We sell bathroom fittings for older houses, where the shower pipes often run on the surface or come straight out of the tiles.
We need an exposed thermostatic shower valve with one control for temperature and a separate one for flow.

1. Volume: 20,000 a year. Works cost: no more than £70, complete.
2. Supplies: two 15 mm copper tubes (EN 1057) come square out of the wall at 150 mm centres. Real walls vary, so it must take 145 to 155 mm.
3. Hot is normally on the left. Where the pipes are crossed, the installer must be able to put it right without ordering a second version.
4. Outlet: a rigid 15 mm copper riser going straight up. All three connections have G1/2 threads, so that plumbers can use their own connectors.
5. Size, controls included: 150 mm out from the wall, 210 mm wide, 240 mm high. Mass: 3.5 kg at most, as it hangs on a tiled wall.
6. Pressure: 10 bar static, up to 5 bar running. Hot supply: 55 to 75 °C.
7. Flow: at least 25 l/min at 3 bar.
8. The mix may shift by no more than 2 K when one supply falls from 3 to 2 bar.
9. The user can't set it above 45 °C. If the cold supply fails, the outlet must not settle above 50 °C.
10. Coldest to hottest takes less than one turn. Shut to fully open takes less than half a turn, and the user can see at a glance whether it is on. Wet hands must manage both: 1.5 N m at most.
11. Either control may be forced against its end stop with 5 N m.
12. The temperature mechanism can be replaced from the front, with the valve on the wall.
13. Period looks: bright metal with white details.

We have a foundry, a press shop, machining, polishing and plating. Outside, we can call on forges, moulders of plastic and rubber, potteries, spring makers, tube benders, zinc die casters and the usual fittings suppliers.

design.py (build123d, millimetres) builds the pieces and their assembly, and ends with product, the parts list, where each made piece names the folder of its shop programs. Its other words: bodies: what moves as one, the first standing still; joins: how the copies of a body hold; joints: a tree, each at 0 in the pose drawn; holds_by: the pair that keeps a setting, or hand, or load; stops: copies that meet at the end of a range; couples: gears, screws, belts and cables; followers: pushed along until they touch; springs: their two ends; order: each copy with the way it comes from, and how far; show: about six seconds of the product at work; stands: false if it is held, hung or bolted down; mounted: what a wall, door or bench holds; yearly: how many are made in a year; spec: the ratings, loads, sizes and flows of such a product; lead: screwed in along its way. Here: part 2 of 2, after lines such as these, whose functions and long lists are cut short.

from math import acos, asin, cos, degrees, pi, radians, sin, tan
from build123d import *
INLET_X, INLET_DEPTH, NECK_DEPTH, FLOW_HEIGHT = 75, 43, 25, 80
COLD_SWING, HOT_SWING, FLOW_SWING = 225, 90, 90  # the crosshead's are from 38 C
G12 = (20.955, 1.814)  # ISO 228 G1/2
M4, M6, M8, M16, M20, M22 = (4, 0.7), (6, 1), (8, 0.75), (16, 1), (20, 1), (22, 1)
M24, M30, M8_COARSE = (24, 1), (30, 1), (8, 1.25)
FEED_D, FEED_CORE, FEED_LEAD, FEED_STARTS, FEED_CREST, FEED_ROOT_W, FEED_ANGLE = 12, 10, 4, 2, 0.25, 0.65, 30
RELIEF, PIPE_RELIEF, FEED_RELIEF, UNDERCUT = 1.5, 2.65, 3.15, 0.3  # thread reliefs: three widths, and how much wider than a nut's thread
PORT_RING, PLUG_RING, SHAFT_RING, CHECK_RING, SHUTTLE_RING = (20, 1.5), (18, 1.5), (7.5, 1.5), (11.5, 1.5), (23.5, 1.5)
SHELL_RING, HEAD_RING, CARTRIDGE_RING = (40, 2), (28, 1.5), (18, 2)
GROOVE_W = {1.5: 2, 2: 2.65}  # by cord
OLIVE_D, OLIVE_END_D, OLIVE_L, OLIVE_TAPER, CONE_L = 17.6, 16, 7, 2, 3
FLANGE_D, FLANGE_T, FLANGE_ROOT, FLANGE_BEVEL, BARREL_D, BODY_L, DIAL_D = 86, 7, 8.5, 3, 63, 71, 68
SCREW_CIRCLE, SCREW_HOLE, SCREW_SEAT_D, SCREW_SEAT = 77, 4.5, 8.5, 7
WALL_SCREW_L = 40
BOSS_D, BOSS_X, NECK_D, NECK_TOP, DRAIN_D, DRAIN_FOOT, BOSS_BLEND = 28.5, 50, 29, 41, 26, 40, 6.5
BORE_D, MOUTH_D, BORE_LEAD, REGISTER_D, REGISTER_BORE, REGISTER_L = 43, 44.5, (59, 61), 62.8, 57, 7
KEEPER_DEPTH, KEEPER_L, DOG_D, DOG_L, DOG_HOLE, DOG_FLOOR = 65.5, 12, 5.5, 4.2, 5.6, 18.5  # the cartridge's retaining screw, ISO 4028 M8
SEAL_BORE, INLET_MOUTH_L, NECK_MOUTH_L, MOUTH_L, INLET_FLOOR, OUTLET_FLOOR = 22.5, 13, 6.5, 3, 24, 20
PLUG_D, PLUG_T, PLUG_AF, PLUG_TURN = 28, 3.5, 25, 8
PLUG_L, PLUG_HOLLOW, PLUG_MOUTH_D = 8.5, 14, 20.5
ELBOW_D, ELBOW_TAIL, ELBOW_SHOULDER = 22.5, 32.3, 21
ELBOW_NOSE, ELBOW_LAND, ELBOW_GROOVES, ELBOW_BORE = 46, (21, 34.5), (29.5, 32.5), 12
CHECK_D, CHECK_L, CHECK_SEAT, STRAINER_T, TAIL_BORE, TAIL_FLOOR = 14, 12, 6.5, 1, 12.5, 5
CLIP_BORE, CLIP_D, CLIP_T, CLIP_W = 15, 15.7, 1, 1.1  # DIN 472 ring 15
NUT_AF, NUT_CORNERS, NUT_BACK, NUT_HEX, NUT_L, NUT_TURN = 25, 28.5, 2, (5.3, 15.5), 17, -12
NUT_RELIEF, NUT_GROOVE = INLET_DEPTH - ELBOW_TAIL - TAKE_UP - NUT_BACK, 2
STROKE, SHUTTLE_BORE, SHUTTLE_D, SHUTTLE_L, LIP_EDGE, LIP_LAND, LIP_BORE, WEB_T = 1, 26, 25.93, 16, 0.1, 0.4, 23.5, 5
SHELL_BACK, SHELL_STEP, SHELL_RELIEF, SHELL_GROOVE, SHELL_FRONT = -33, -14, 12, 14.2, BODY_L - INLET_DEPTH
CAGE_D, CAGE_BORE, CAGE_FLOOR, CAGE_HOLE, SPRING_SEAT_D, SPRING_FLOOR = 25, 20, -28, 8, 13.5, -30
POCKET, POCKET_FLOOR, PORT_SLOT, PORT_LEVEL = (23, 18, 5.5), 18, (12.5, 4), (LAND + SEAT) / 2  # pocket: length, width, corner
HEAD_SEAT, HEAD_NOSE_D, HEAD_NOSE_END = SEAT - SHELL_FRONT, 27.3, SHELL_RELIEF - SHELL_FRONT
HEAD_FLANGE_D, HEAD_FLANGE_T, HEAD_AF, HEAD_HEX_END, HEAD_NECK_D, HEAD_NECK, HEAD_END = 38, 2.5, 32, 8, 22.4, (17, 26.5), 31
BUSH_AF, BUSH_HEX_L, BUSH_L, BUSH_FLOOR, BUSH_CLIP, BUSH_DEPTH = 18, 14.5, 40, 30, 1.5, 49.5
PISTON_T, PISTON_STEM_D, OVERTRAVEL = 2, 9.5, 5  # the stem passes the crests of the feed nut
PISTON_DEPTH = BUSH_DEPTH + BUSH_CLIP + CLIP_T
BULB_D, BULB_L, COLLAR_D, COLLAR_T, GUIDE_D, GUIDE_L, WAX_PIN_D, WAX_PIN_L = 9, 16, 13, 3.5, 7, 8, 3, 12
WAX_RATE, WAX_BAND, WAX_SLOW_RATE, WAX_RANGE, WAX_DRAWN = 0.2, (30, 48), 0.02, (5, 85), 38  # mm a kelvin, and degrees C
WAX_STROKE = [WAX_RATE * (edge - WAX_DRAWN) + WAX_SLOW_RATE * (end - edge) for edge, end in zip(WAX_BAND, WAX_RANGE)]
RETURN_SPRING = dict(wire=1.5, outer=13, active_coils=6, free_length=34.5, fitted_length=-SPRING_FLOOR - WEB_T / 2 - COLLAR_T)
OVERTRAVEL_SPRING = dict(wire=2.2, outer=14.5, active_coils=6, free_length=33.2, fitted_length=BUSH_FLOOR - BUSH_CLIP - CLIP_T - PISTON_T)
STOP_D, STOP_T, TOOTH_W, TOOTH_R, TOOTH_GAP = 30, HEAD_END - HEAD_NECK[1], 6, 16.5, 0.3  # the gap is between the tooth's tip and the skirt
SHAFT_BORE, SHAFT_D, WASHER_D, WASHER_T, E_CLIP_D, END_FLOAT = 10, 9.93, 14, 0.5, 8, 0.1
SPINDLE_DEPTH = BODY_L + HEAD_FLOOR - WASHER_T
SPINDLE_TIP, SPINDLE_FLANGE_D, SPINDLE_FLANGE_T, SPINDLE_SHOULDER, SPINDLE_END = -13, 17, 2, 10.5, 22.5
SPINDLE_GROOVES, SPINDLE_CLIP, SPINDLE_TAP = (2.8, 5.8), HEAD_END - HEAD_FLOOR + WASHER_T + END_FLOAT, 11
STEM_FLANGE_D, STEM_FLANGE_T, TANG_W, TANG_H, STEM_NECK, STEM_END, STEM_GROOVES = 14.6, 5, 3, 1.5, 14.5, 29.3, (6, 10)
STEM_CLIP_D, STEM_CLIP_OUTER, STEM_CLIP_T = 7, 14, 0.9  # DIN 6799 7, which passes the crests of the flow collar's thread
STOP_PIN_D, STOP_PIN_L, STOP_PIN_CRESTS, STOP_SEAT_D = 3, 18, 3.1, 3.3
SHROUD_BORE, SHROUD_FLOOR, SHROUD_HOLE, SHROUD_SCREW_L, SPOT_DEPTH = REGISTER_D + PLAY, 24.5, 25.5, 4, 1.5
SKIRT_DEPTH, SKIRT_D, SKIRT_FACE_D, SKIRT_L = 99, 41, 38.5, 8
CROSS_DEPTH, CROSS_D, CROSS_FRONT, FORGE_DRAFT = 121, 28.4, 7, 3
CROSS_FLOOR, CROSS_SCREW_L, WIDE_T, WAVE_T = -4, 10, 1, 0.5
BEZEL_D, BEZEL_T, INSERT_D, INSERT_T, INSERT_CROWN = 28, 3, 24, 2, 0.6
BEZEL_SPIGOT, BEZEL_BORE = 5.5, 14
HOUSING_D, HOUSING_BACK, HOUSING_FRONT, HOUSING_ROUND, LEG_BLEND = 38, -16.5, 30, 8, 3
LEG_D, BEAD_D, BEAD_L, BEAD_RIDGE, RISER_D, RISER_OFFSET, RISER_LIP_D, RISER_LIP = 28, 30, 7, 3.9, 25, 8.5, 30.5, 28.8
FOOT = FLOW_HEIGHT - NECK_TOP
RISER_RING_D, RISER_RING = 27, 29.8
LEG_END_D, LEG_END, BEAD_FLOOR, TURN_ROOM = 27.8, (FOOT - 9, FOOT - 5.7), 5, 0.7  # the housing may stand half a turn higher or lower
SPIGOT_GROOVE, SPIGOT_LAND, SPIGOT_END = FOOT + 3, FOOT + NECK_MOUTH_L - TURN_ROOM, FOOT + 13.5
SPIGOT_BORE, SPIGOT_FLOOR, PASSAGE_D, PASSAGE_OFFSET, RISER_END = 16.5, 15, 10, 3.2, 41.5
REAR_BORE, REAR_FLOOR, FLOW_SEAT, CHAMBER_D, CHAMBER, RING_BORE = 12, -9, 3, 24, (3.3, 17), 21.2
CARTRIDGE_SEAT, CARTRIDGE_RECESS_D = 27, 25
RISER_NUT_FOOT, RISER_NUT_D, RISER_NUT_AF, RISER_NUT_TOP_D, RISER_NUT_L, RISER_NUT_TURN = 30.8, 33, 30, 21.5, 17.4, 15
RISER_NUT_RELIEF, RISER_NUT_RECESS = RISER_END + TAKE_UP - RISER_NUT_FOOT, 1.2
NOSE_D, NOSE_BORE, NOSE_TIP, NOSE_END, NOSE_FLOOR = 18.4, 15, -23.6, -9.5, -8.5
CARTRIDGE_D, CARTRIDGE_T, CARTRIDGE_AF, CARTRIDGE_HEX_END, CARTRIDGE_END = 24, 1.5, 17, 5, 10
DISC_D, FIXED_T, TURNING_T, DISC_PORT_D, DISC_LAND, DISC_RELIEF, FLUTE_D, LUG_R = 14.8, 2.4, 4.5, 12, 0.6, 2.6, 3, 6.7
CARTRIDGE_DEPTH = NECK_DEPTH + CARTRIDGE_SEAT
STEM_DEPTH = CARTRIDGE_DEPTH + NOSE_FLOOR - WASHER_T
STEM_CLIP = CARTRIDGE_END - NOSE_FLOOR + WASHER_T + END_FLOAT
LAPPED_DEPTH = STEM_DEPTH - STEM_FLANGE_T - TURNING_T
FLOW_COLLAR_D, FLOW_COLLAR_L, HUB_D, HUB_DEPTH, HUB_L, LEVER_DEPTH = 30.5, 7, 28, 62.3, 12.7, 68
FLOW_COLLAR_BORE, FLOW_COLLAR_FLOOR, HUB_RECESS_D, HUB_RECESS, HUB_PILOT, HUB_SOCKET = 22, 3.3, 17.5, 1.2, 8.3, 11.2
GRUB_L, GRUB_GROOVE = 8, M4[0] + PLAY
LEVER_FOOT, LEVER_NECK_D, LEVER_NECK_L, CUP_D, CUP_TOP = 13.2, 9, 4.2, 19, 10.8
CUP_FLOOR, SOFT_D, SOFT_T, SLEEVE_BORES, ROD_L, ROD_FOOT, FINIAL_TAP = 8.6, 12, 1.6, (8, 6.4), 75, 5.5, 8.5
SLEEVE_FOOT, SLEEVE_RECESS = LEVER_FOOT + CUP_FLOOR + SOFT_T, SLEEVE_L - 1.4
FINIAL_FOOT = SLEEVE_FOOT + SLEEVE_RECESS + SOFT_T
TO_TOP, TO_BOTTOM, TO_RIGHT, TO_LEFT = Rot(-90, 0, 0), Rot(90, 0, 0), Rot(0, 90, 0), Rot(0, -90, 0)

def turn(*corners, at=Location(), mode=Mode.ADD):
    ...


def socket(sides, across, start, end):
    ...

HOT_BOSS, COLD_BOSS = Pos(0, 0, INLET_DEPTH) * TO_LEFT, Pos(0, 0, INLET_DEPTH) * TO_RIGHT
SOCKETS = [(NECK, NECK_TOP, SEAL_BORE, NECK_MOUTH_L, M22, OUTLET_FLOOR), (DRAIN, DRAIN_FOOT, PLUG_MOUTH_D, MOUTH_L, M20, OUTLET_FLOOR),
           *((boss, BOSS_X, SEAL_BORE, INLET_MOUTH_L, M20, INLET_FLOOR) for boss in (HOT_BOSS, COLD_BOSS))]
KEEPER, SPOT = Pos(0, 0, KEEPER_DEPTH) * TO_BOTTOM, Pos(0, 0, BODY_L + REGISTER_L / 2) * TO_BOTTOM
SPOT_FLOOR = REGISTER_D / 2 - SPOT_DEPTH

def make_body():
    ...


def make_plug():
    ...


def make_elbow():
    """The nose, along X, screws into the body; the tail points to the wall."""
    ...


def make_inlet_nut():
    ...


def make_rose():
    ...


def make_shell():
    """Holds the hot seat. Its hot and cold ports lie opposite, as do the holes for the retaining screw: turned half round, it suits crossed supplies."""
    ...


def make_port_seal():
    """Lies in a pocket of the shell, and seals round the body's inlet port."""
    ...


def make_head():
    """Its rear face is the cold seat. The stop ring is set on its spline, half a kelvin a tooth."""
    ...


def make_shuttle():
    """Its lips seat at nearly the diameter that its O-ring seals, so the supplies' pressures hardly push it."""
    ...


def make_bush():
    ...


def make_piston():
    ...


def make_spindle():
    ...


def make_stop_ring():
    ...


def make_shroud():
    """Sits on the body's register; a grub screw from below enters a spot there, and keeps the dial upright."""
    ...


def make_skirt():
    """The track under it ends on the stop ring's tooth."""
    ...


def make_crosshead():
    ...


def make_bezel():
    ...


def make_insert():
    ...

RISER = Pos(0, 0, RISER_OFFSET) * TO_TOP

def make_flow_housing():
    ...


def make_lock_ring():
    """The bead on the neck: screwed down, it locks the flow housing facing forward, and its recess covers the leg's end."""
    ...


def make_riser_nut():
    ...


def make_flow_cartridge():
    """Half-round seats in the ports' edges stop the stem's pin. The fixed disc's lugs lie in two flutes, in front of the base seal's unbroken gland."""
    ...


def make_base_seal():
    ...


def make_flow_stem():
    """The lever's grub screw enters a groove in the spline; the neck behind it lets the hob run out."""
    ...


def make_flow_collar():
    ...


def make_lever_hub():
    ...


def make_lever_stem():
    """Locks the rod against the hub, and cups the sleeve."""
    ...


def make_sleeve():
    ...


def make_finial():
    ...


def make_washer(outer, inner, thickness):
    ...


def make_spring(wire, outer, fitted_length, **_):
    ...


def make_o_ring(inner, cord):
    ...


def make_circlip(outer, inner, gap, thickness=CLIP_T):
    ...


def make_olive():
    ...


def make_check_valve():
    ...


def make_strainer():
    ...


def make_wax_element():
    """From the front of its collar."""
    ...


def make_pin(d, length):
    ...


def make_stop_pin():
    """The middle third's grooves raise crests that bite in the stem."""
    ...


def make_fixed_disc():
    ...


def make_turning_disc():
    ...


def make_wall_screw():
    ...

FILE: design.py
def make_screw(d, length, head_d=0, head_t=0):
    with BuildPart() as screw:
        turn((0, -length), (d, -length, -0.12 * d), (d, 0), (0, 0))
        if head_d:
            turn((0, 0), (head_d, 0), (head_d, head_t, 1.8), (0, head_t))
    return screw.part

def make_retaining_screw():
    """From its tip."""
    with BuildPart() as screw:
        turn((0, 0), (DOG_D, 0, -0.3), (DOG_D, DOG_L), (M8_COARSE[0], DOG_L, -0.7), (M8_COARSE[0], KEEPER_L, -0.7), (0, KEEPER_L))
        socket(6, 4, KEEPER_L - 4, KEEPER_L)
    return screw.part


AXIS_Z = DRAIN_FOOT + PLUG_T


def forward(depth, x=0, height=0, turned=0):
    """A place on an axis that points out of the wall."""
    return Pos(x, -depth, AXIS_Z + height) * Rot(90, 0, 0) * Rot(0, 0, turned)


def upper(depth, turned=0):
    return forward(depth, height=FLOW_HEIGHT, turned=turned)


def upright(depth, height, turned=0):
    return Pos(0, -depth, AXIS_Z + height) * Rot(0, 0, turned)


def thread(male, size, start, end, at=Location()):
    return {"male": male, "d": size[0], "pitch": size[1], "from": list((at * Pos(0, 0, start)).position), "to": list((at * Pos(0, 0, end)).position)}


def made(folder, material, finish, *threads):
    return {"folder": folder, "material": material, "finish": finish, "threads": list(threads)}


def o_ring(size):
    return {"bought": f"ORING {size[0]}x{size[1]}", "material": "rubber EPDM", "finish": "black rubber"}


if __name__ == "__main__":
    SIDES = [(-INLET_X, 0), (INLET_X, 180)]
    RISER_DEPTH, TAIL_DEPTH, CHECK_DEPTH = NECK_DEPTH + RISER_OFFSET, INLET_DEPTH - ELBOW_TAIL, INLET_DEPTH - CHECK_SEAT - CHECK_L
    elbow, nut, rose, olive, valve, strainer = make_elbow(), make_inlet_nut(), make_rose(), make_olive(), make_check_valve(), make_strainer()
    port_ring, shaft_ring, check_ring = (make_o_ring(*size) for size in (PORT_RING, SHAFT_RING, CHECK_RING))
    wall_screw, port_seal, circlip, e_clip = make_wall_screw(), make_port_seal(), make_circlip(CLIP_D, 12, 3), make_circlip(16, E_CLIP_D, 6.5)
    thrust_washer = make_washer(WASHER_D, SHAFT_BORE + 0.1, WASHER_T)
    assembly = Compound(children=[
        forward(0) * make_body(),  # Body-1
        *[forward(SCREW_SEAT) * Pos(place.position) * wall_screw for place in PolarLocations(SCREW_CIRCLE / 2, 4, 45)],  # Wall screw
        upright(NECK_DEPTH, -DRAIN_FOOT, PLUG_TURN) * Rot(180, 0, 0) * make_plug(),  # Bottom plug-1
        upright(NECK_DEPTH, -DRAIN_FOOT + GROOVE_W[1.5] / 2) * make_o_ring(*PLUG_RING),  # Plug O-ring-1
        *[forward(INLET_DEPTH, x, turned=angle) * elbow for x, angle in SIDES],  # Elbow
        *[forward(INLET_DEPTH, x, turned=angle) * TO_RIGHT * Pos(0, 0, middle) * port_ring for x, angle in SIDES for middle in ELBOW_GROOVES],  # Elbow O-ring
        *[forward(CHECK_DEPTH, x) * valve for x, _ in SIDES],  # Check valve
        *[forward(CHECK_DEPTH + CHECK_L / 4, x) * check_ring for x, _ in SIDES],  # Check valve O-ring
        *[forward(CHECK_DEPTH - STRAINER_T, x) * strainer for x, _ in SIDES],  # Strainer
        *[forward(CHECK_DEPTH - STRAINER_T - CLIP_T, x) * circlip for x, _ in SIDES],  # Strainer circlip
        *[forward(TAIL_DEPTH + OLIVE_TAPER - OLIVE_L, x) * olive for x, _ in SIDES],  # Olive
        *[forward(NUT_BACK, x, turned=NUT_TURN) * nut for x, _ in SIDES],  # Inlet nut
        *[forward(NUT_BACK + NUT_GROOVE, x) * port_ring for x, _ in SIDES],  # Rose O-ring
        *[forward(0, x) * rose for x, _ in SIDES],  # Rose

        forward(INLET_DEPTH) * make_shell(),  # Cartridge shell-1
        forward(INLET_DEPTH + SHELL_GROOVE) * make_o_ring(*SHELL_RING),  # Shell O-ring-1
        *[forward(0) * boss * Pos(0, 0, POCKET_FLOOR) * port_seal for boss in (HOT_BOSS, COLD_BOSS)],  # Port seal
        forward(0) * KEEPER * Pos(0, 0, DOG_FLOOR - 0.2) * make_retaining_screw(),  # Retaining screw-1
        forward(INLET_DEPTH + SPRING_FLOOR) * make_spring(**RETURN_SPRING),  # Return spring-1
        forward(INLET_DEPTH) * make_shuttle(),  # Shuttle-1
        forward(INLET_DEPTH) * make_o_ring(*SHUTTLE_RING),  # Shuttle O-ring-1
        forward(INLET_DEPTH - WEB_T / 2) * make_wax_element(),  # Wax element-1
        forward(PISTON_DEPTH - WAX_PIN_L) * make_pin(WAX_PIN_D, WAX_PIN_L),  # Wax pin-1
        forward(BODY_L) * make_head(),  # Cartridge head-1
        forward(BODY_L - GROOVE_W[1.5] / 2) * make_o_ring(*HEAD_RING),  # Head O-ring-1
        forward(BUSH_DEPTH) * make_bush(),  # Sliding bush-1
        forward(PISTON_DEPTH - CLIP_T) * circlip,  # Piston circlip-1
        forward(PISTON_DEPTH) * make_piston(),  # Piston-1
        forward(PISTON_DEPTH + PISTON_T) * make_spring(**OVERTRAVEL_SPRING),  # Overtravel spring-1
        forward(SPINDLE_DEPTH) * make_spindle(),  # Spindle-1
        *[forward(SPINDLE_DEPTH + middle) * shaft_ring for middle in SPINDLE_GROOVES],  # Shaft O-ring
        forward(SPINDLE_DEPTH) * thrust_washer,  # Thrust washer-1
        forward(SPINDLE_DEPTH + SPINDLE_CLIP) * e_clip,  # E-clip-1
        forward(BODY_L) * make_shroud(),  # Shroud-1
        forward(0) * SPOT * Pos(0, 0, SPOT_FLOOR + SHROUD_SCREW_L) * make_screw(M4[0], SHROUD_SCREW_L),  # Shroud screw-1
        forward(BODY_L + HEAD_END - STOP_T / 2) * make_stop_ring(),  # Stop ring-1
        forward(SKIRT_DEPTH) * make_skirt(),  # Crosshead skirt-1
        forward(CROSS_DEPTH) * make_crosshead(),  # Crosshead-1
        forward(CROSS_DEPTH + CROSS_FLOOR) * make_washer(12, 4.3, WIDE_T),  # Wide washer-1
        forward(CROSS_DEPTH + CROSS_FLOOR + WIDE_T) * make_washer(9, 4.3, WAVE_T),  # Wave washer-1
        forward(CROSS_DEPTH + CROSS_FLOOR + WIDE_T + WAVE_T) * make_screw(M4[0], CROSS_SCREW_L, 8, 3.1),  # Crosshead screw-1
        forward(CROSS_DEPTH + CROSS_FRONT) * make_bezel(),  # Bezel-1
        forward(CROSS_DEPTH + CROSS_FRONT + BEZEL_T - INSERT_T) * make_insert(),  # Insert-1
        upper(NECK_DEPTH) * make_flow_housing(),  # Flow housing-1
        upright(NECK_DEPTH, NECK_TOP) * make_lock_ring(),  # Lock ring-1
        upright(NECK_DEPTH, FLOW_HEIGHT - SPIGOT_GROOVE) * port_ring,  # Neck O-ring-1
        upright(RISER_DEPTH, FLOW_HEIGHT + RISER_END - OLIVE_TAPER) * olive,  # Olive-3
        upright(RISER_DEPTH, FLOW_HEIGHT + RISER_NUT_FOOT, RISER_NUT_TURN) * make_riser_nut(),  # Riser nut-1
        upper(CARTRIDGE_DEPTH, FLOW_SWING / 2) * make_flow_cartridge(),  # Flow cartridge-1
        upper(CARTRIDGE_DEPTH - GROOVE_W[2] / 2) * make_o_ring(*CARTRIDGE_RING),  # Cartridge O-ring-1
        upper((NECK_DEPTH + FLOW_SEAT + LAPPED_DEPTH - FIXED_T) / 2) * make_base_seal(),  # Base seal-1
        upper(LAPPED_DEPTH) * make_fixed_disc(),  # Fixed disc-1
        upper(LAPPED_DEPTH) * make_turning_disc(),  # Turning disc-1
        upper(STEM_DEPTH) * make_flow_stem(),  # Flow stem-1
        *[upper(STEM_DEPTH + middle) * shaft_ring for middle in STEM_GROOVES],  # Shaft O-ring
        upper(STEM_DEPTH) * thrust_washer,  # Thrust washer-2
        upper(STEM_DEPTH + STEM_CLIP) * make_circlip(STEM_CLIP_OUTER, STEM_CLIP_D, 5.8, STEM_CLIP_T),  # Stem E-clip-1
        upper(STEM_DEPTH - STEM_FLANGE_T / 2) * TO_RIGHT * Pos(0, 0, -STOP_PIN_L / 2) * make_stop_pin(),  # Stop pin-1
        upper(NECK_DEPTH + HOUSING_FRONT) * make_flow_collar(),  # Flow collar-1
        upper(HUB_DEPTH) * make_lever_hub(),  # Lever hub-1
        upright(LEVER_DEPTH, FLOW_HEIGHT - E_CLIP_D / 2 - GRUB_L) * Rot(180, 0, 0) * make_screw(M4[0], GRUB_L),  # Grub screw-1
        upright(LEVER_DEPTH, FLOW_HEIGHT + ROD_FOOT + ROD_L) * make_screw(M6[0], ROD_L),  # Lever rod-1
        upright(LEVER_DEPTH, FLOW_HEIGHT + LEVER_FOOT) * make_lever_stem(),  # Lever stem-1
        upright(LEVER_DEPTH, FLOW_HEIGHT + SLEEVE_FOOT - SOFT_T) * make_washer(16, 8.4, SOFT_T),  # Cup washer-1
        upright(LEVER_DEPTH, FLOW_HEIGHT + FINIAL_FOOT - SOFT_T) * make_washer(SOFT_D, 6.4, SOFT_T),  # Finial washer-1
        upright(LEVER_DEPTH, FLOW_HEIGHT + SLEEVE_FOOT) * make_sleeve(),  # Lever sleeve-1
        upright(LEVER_DEPTH, FLOW_HEIGHT + FINIAL_FOOT) * make_finial(),  # Finial-1
    ])

TRIM, BRASS, STAINLESS, SPRING, IVORY = "brass C360", "brass CW617N", "stainless steel 304", "stainless spring steel 301", "#e6e0cf plastic"
OUT, WALL, TOP, BOTTOM = [0, -1, 0], [0, 1, 0], [0, 0, 1], [0, 0, -1]
SWING = [-COLD_SWING, HOT_SWING]
FEED_TRAVEL = [angle * FEED_LEAD / 360 for angle in SWING]
WAX = {"bought": f"wax thermostatic element M8x0.75, {WAX_RATE} mm/K from {WAX_BAND[0]} to {WAX_BAND[1]} C, {WAX_RANGE[1]} C at most", "finish": "copper", "material": "copper"}
CIRCLIP = {"bought": "circlip DIN 472 15x1, stainless", "finish": "stainless steel", "material": SPRING, "flexible": True}
DISCS = {"bought": "lapped alumina disc pair for 1/2 inch quarter-turn cartridge", "finish": "white", "material": "alumina ceramic", "grams": 2}


def point(depth, x=0, height=0):
    return [x, -depth, AXIS_Z + height]


def put(copies, way, travel):
    return {"put": copies if isinstance(copies, list) else [copies], "from": way, "travel": travel}


def inlet_steps(n, side):
    return [{"group": f"check valve {n}", "steps": [{"put": [f"Check valve-{n}"]}, put(f"Check valve O-ring-{n}", WALL, 10)]},
            {"group": f"elbow {n}", "steps": [{"put": [f"Elbow-{n}"]}, *(put(f"Elbow O-ring-{k}", [-side, 0, 0], 20) for k in (2 * n - 1, 2 * n)),
                                              put(f"@check valve {n}", WALL, 35), put(f"Strainer-{n}", WALL, 20), put(f"Strainer circlip-{n}", WALL, 20)]},
            put(f"@elbow {n}", [side, 0, 0], 30)]


def nut_steps(n):
    return [put(f"Olive-{n}", WALL, 10), {"group": f"nut {n}", "steps": [{"put": [f"Inlet nut-{n}"]}, put(f"Rose O-ring-{n}", WALL, 10), put(f"Rose-{n}", WALL, 10)]},
            put(f"@nut {n}", WALL, 20)]


product = {
    "name": "Exposed twin thermostatic shower valve",
    "yearly": 20000,
    "pieces": {
        "Body": made("body", "brass CC754S", "chrome", thread(False, M8_COARSE, BARREL_D / 2, MOUTH_D / 2, KEEPER),
                     *(thread(False, size, face - mouth, floor + 1.5 * size[1], at) for at, face, _, mouth, size, floor in SOCKETS)),
        "Bottom plug": made("bottom_plug", BRASS, "chrome", thread(True, M20, -PLUG_L, -GROOVE_W[1.5])),
        "Elbow": made("elbow", BRASS, "chrome", thread(True, M20, ELBOW_NOSE, ELBOW_LAND[1] + RELIEF, TO_RIGHT), thread(True, G12, -ELBOW_TAIL, -ELBOW_SHOULDER - PIPE_RELIEF)),
        "Inlet nut": made("inlet_nut", BRASS, "chrome", thread(False, G12, NUT_L, NUT_RELIEF + PIPE_RELIEF)),
        "Rose": made("rose", TRIM, "chrome"),
        "Cartridge shell": made("cartridge_shell", BRASS, "brass", thread(False, M30, SHELL_FRONT - MOUTH_L, SHELL_RELIEF)),
        "Port seal": made("port_seal", "rubber EPDM", "black rubber"),
        "Cartridge head": made("cartridge_head", BRASS, "brass", thread(True, M30, HEAD_NOSE_END, -GROOVE_W[1.5])),
        "Shuttle": made("shuttle", BRASS, "brass", thread(False, M8, -WEB_T / 2, WEB_T / 2)),
        "Sliding bush": made("sliding_bush", BRASS, "brass"),
        "Piston": made("piston", BRASS, "brass"),
        "Spindle": made("spindle", BRASS, "brass", thread(False, M4, SPINDLE_END, SPINDLE_END - SPINDLE_TAP)),
        "Return spring": made("return_spring", SPRING, "stainless steel"),
        "Overtravel spring": made("overtravel_spring", SPRING, "stainless steel"),
        "Stop ring": made("stop_ring", "acetal (POM)", "black plastic"),
        "Shroud": made("shroud", BRASS, "chrome", thread(False, M4, DIAL_D / 2, SHROUD_BORE / 2, Pos(0, 0, REGISTER_L / 2) * TO_BOTTOM)),
        "Crosshead skirt": made("crosshead_skirt", TRIM, "chrome"),
        "Crosshead": made("crosshead", BRASS, "chrome", thread(False, M20, CROSS_FRONT, CROSS_FLOOR + RELIEF)),
        "Bezel": made("bezel", TRIM, "chrome", thread(True, M20, -BEZEL_SPIGOT, -RELIEF)),
        "Insert": made("insert", "melamine", IVORY),
        "Flow housing": made("flow_housing", BRASS, "chrome", thread(True, M22, SPIGOT_END, SPIGOT_LAND + RELIEF, TO_BOTTOM),
                             thread(True, M24, FOOT - TURN_ROOM, LEG_END[1] + RELIEF, TO_BOTTOM),
                             thread(True, G12, RISER_END, RISER_RING + PIPE_RELIEF, RISER), thread(False, G12, CARTRIDGE_SEAT - GROOVE_W[2], CHAMBER[1])),
        "Lock ring": made("lock_ring", TRIM, "chrome", thread(False, M24, 0, BEAD_FLOOR)),
        "Riser nut": made("riser_nut", BRASS, "chrome", thread(False, G12, RISER_NUT_RECESS, RISER_NUT_RELIEF - PIPE_RELIEF)),
        "Flow cartridge": made("flow_cartridge", BRASS, "brass", thread(True, G12, NOSE_END, -GROOVE_W[2]), thread(True, M16, CARTRIDGE_END, CARTRIDGE_HEX_END + RELIEF)),
        "Base seal": made("base_seal", "silicone", "#b5482f plastic"),
        "Flow stem": made("flow_stem", BRASS, "brass"),
        "Flow collar": made("flow_collar", TRIM, "chrome", thread(False, M16, FLOW_COLLAR_L, FLOW_COLLAR_FLOOR)),
        "Lever hub": made("lever_hub", TRIM, "chrome"),
        "Lever stem": made("lever_stem", TRIM, "chrome"),
        "Lever sleeve": made("lever_sleeve", "melamine", IVORY),
        "Finial": made("finial", TRIM, "chrome"),
        "Wax element": {**WAX, "grams": 14, "threads": [thread(True, M8, WEB_T, 0)]},
        "Wax pin": {**WAX, "finish": "stainless steel", "material": STAINLESS},
        "Fixed disc": DISCS,
        "Turning disc": DISCS,
        "Check valve": {"bought": "check valve cartridge DN10, 14 x 12", "finish": "white plastic", "material": "acetal (POM)"},
        "Strainer": {"bought": "rimmed stainless mesh strainer 15", "finish": "stainless steel", "material": STAINLESS},
        "Olive": {"bought": "compression olive for 15 mm tube, EN 1254-2", "finish": "brass", "material": "brass C260"},
        "Strainer circlip": CIRCLIP,
        "Piston circlip": CIRCLIP,
        "E-clip": {"bought": "DIN6799 8", "finish": "stainless steel", "material": SPRING},
        "Stem E-clip": {"bought": f"DIN6799 {STEM_CLIP_D}", "finish": "stainless steel", "material": SPRING},
        "Thrust washer": {"bought": "PTFE washer 10 x 14 x 0.5", "finish": "white plastic", "material": "PTFE"},
        "Cup washer": {"bought": "NYLON M8"},
        "Finial washer": {"bought": "NYLON M6"},
        "Stop pin": {"bought": f"centre-grooved pin ISO 8742, {STOP_PIN_D} x {STOP_PIN_L}", "finish": "stainless steel", "material": STAINLESS},
        "Crosshead screw": {"bought": f"ISO7045 M4x{CROSS_SCREW_L}", "finish": "stainless steel", "material": STAINLESS},
        "Wide washer": {"bought": "washer ISO 7093, 4.3 x 12 x 1", "finish": "stainless steel", "material": STAINLESS},
        "Wave washer": {"bought": "DIN137 M4", "finish": "stainless steel", "material": SPRING},
        "Grub screw": {"bought": f"ISO4026 M4x{GRUB_L}", "finish": "stainless steel", "material": STAINLESS},
        "Shroud screw": {"bought": f"ISO4026 M4x{SHROUD_SCREW_L}", "finish": "stainless steel", "material": STAINLESS},
        "Retaining screw": {"bought": f"dog-point set screw ISO 4028 M8x{KEEPER_L}", "finish": "stainless steel", "material": STAINLESS,
                            "threads": [thread(True, M8_COARSE, DOG_L, KEEPER_L)]},
        "Lever rod": {"bought": f"ROD M6x{ROD_L}", "finish": "stainless steel", "material": STAINLESS},  # class A2-70

        "Wall screw": {"bought": f"slotted round-head screw 4 x {WALL_SCREW_L}, for a wall plug", "finish": "chrome", "material": STAINLESS},
        "Plug O-ring": o_ring(PLUG_RING), "Elbow O-ring": o_ring(PORT_RING), "Neck O-ring": o_ring(PORT_RING), "Rose O-ring": o_ring(PORT_RING),
        "Check valve O-ring": o_ring(CHECK_RING), "Shell O-ring": o_ring(SHELL_RING), "Shuttle O-ring": o_ring(SHUTTLE_RING), "Head O-ring": o_ring(HEAD_RING),
        "Shaft O-ring": o_ring(SHAFT_RING), "Cartridge O-ring": o_ring(CARTRIDGE_RING),
    },
    "bodies": {
        "frame": ["Body-1"],
        "crosshead": ["Spindle-1", "Shaft O-ring-1", "Shaft O-ring-2", "E-clip-1", "Crosshead skirt-1", "Crosshead-1", "Wide washer-1", "Wave washer-1",
                      "Crosshead screw-1", "Bezel-1", "Insert-1"],
        "bush": ["Sliding bush-1", "Piston circlip-1", "Overtravel spring-1"],
        "piston": ["Piston-1"],
        "shuttle": ["Shuttle-1", "Shuttle O-ring-1", "Wax element-1"],
        "wax pin": ["Wax pin-1"],
        "lever": ["Flow stem-1", "Shaft O-ring-3", "Shaft O-ring-4", "Stem E-clip-1", "Stop pin-1", "Turning disc-1", "Lever hub-1", "Grub screw-1",
                  "Lever rod-1", "Lever stem-1", "Cup washer-1", "Finial washer-1", "Lever sleeve-1", "Finial-1"],
    },
    "joins": [["Stop pin-1", "Flow stem-1", "press"], ["Insert-1", "Bezel-1", "glue"],
              ["Flow housing-1", "Body-1", "glue"], ["Cartridge head-1", "Cartridge shell-1", "glue"], ["Wax element-1", "Shuttle-1", "glue"],
              ["Lever rod-1", "Lever hub-1", "glue"], ["Finial-1", "Lever rod-1", "glue"]],
    "joints": [
        {"name": "temperature", "type": "hinge", "on": "frame", "moves": "crosshead", "at": point(SPINDLE_DEPTH), "axis": OUT,
         "range": SWING, "holds_by": ["Shaft O-ring-1", "Cartridge head-1"]},
        {"name": "feed", "type": "slide", "on": "frame", "moves": "bush", "at": point(BUSH_DEPTH), "axis": OUT, "range": FEED_TRAVEL},
        {"name": "overtravel", "type": "slide", "on": "bush", "moves": "piston", "at": point(PISTON_DEPTH), "axis": OUT, "range": [0, OVERTRAVEL]},
        {"name": "mix", "type": "slide", "on": "frame", "moves": "shuttle", "at": point(INLET_DEPTH), "axis": OUT, "range": [-STROKE / 2, STROKE / 2]},
        {"name": "wax", "type": "slide", "on": "shuttle", "moves": "wax pin", "at": point(PISTON_DEPTH), "axis": OUT, "range": WAX_STROKE, "holds_by": "load"},
        {"name": "flow", "type": "hinge", "on": "frame", "moves": "lever", "at": point(STEM_DEPTH, height=FLOW_HEIGHT), "axis": OUT,
         "range": [0, FLOW_SWING], "holds_by": ["Shaft O-ring-3", "Flow cartridge-1"]},
    ],
    "couples": [{"follows": "feed", "drive": "temperature", "ratio": FEED_LEAD / 360, "between": ["Sliding bush-1", "Spindle-1"], "left": True, "starts": FEED_STARTS}],
    "followers": [{"joint": "mix", "between": ["Wax pin-1", "Piston-1"], "toward": 1}, {"joint": "overtravel", "between": ["Piston-1", "Wax pin-1"], "toward": -1}],
    "stops": [
        *({"joint": "temperature", "at": end, "between": ["Crosshead skirt-1", "Stop ring-1"]} for end in SWING),
        *({"joint": "flow", "at": end, "between": ["Stop pin-1", "Flow cartridge-1"]} for end in (0, FLOW_SWING)),
        {"joint": "mix", "at": -STROKE / 2, "between": ["Shuttle-1", "Cartridge shell-1"]},
        {"joint": "mix", "at": STROKE / 2, "between": ["Shuttle-1", "Cartridge head-1"]},
        {"joint": "overtravel", "at": 0, "between": ["Piston-1", "Piston circlip-1"]},
        {"joint": "overtravel", "at": OVERTRAVEL, "between": ["Piston-1", "Spindle-1"]},
    ],
    "springs": [
        {"copy": "Return spring-1", "from": ["frame", point(INLET_DEPTH + SPRING_FLOOR)], "to": ["shuttle", point(INLET_DEPTH - WEB_T / 2 - COLLAR_T)]},
        {"copy": "Overtravel spring-1", "from": ["piston", point(PISTON_DEPTH + PISTON_T)], "to": ["bush", point(BUSH_DEPTH + BUSH_FLOOR)]},
    ],
    "order": [
        {"put": ["Body-1"]},
        {"group": "plug", "steps": [{"put": ["Bottom plug-1"]}, put("Plug O-ring-1", TOP, 12)]},
        put("@plug", BOTTOM, 15),
        {"group": "flow housing", "steps": [{"put": ["Flow housing-1"]}, put("Lock ring-1", BOTTOM, 25), put("Neck O-ring-1", BOTTOM, 15)]},
        put("@flow housing", TOP, 20),
        *inlet_steps(1, -1), *inlet_steps(2, 1),
        {"group": "stem", "steps": [{"put": ["Flow stem-1"]}, put("Thrust washer-2", OUT, 35), put("Shaft O-ring-3", OUT, 30), put("Shaft O-ring-4", OUT, 25)]},
        {"group": "flow cartridge", "steps": [
            {"put": ["Flow cartridge-1"]}, put("Cartridge O-ring-1", WALL, 25), put("@stem", WALL, 50), put("Stem E-clip-1", [-1, 0, 0], 20), put("Stop pin-1", [1, 0, 0], 20),
            put("Turning disc-1", WALL, 15), put("Fixed disc-1", WALL, 10), put("Base seal-1", WALL, 10)]},
        put("@flow cartridge", OUT, 35),
        {"group": "bush", "steps": [{"put": ["Sliding bush-1"]}, put("Overtravel spring-1", WALL, 30), put("Piston-1", WALL, 25), put("Piston circlip-1", WALL, 10)]},
        {"group": "spindle", "steps": [{"put": ["Spindle-1"]}, put("Thrust washer-1", OUT, 30), put("Shaft O-ring-1", OUT, 25), put("Shaft O-ring-2", OUT, 25),
                                       {**put("@bush", WALL, 12), "lead": -FEED_LEAD, "at": point(BUSH_DEPTH)}]},
        {"group": "shuttle", "steps": [{"put": ["Shuttle-1"]}, put("Shuttle O-ring-1", WALL, 15), put(["Wax element-1", "Wax pin-1"], WALL, 20)]},
        {"group": "shell", "steps": [{"put": ["Cartridge shell-1"]}, put("Shell O-ring-1", WALL, 50), put("Port seal-1", [-1, 0, 0], 10), put("Port seal-2", [1, 0, 0], 10),
                                     put("Return spring-1", OUT, 65), put("@shuttle", OUT, 55)]},
        {"group": "thermostat", "steps": [{"put": ["Cartridge head-1"]}, put("Head O-ring-1", WALL, 25), put("@spindle", WALL, 70), put("E-clip-1", [-1, 0, 0], 20),
                                          put("@shell", WALL, 30)]},
        put("@thermostat", OUT, 75), put("Retaining screw-1", BOTTOM, 20),
        put("Shroud-1", OUT, 50), put("Shroud screw-1", BOTTOM, 10),
        # The stop ring goes on while the water runs at a steady 38 C, with its tooth a quarter turn from the hot end of the track
        put("Stop ring-1", OUT, 25), put("Crosshead skirt-1", OUT, 25), put("Crosshead-1", OUT, 15),
        put("Wide washer-1", OUT, 15), put("Wave washer-1", OUT, 15), put("Crosshead screw-1", OUT, 25), put("Bezel-1", OUT, 10), put("Insert-1", OUT, 10),
        put("Flow collar-1", OUT, 20),
        {"group": "lever", "steps": [{"put": ["Lever hub-1"]}, put("Lever rod-1", TOP, 15), put("Lever stem-1", TOP, 70), put("Cup washer-1", TOP, 65),
                                     put("Lever sleeve-1", TOP, 60), put("Finial washer-1", TOP, 15), put("Finial-1", TOP, 10)]},
        put("@lever", OUT, 15), put("Grub screw-1", BOTTOM, 12),
        put("Olive-3", TOP, 10), put("Riser nut-1", TOP, 20),
        *nut_steps(1), *nut_steps(2),
        put([f"Wall screw-{n}" for n in range(1, 5)], OUT, 60),
    ],
    "show": [{"move": {"flow": FLOW_SWING}, "seconds": 1.2}, {"move": {"temperature": HOT_SWING, "wax": 4.5 * WAX_RATE}, "seconds": 1},
             {"move": {"temperature": -135, "wax": -7 * WAX_RATE}, "seconds": 1.8}, {"move": {"temperature": 0, "wax": 0}, "seconds": 1}, {"move": {"flow": 0}, "seconds": 1}],
    "stands": False,
    "mounted": ["Body-1", *(f"Wall screw-{n}" for n in range(1, 5))],
    "spec": {
        "grams": 3170,
        "work": [{"drive": "temperature", "by": "hand", "out": "feed", "travel": FEED_TRAVEL[1] - FEED_TRAVEL[0], "newtons": 100}],
        "mates": [["Elbow-1", "G1/2"], ["Elbow-2", "G1/2"], ["Flow housing-1", "G1/2"]],
        "loads": [*({"joint": joint, "newton_metres": 5} for joint in ("flow", "temperature")), {"in": "Body-1", "bar": 10}],
        "flows": [{"of": "water", "bar": 5, "in": point(INLET_DEPTH - ELBOW_TAIL + 5, x), "out": point(NECK_DEPTH + RISER_OFFSET, height=FLOW_HEIGHT + RISER_END - 5),
                   "open": {"flow": FLOW_SWING}, "shut": {"flow": 0}, "bore": 6.7} for x in (-INLET_X, INLET_X)],  # a bore for the 35 mm2 of a ring gap
    },
}
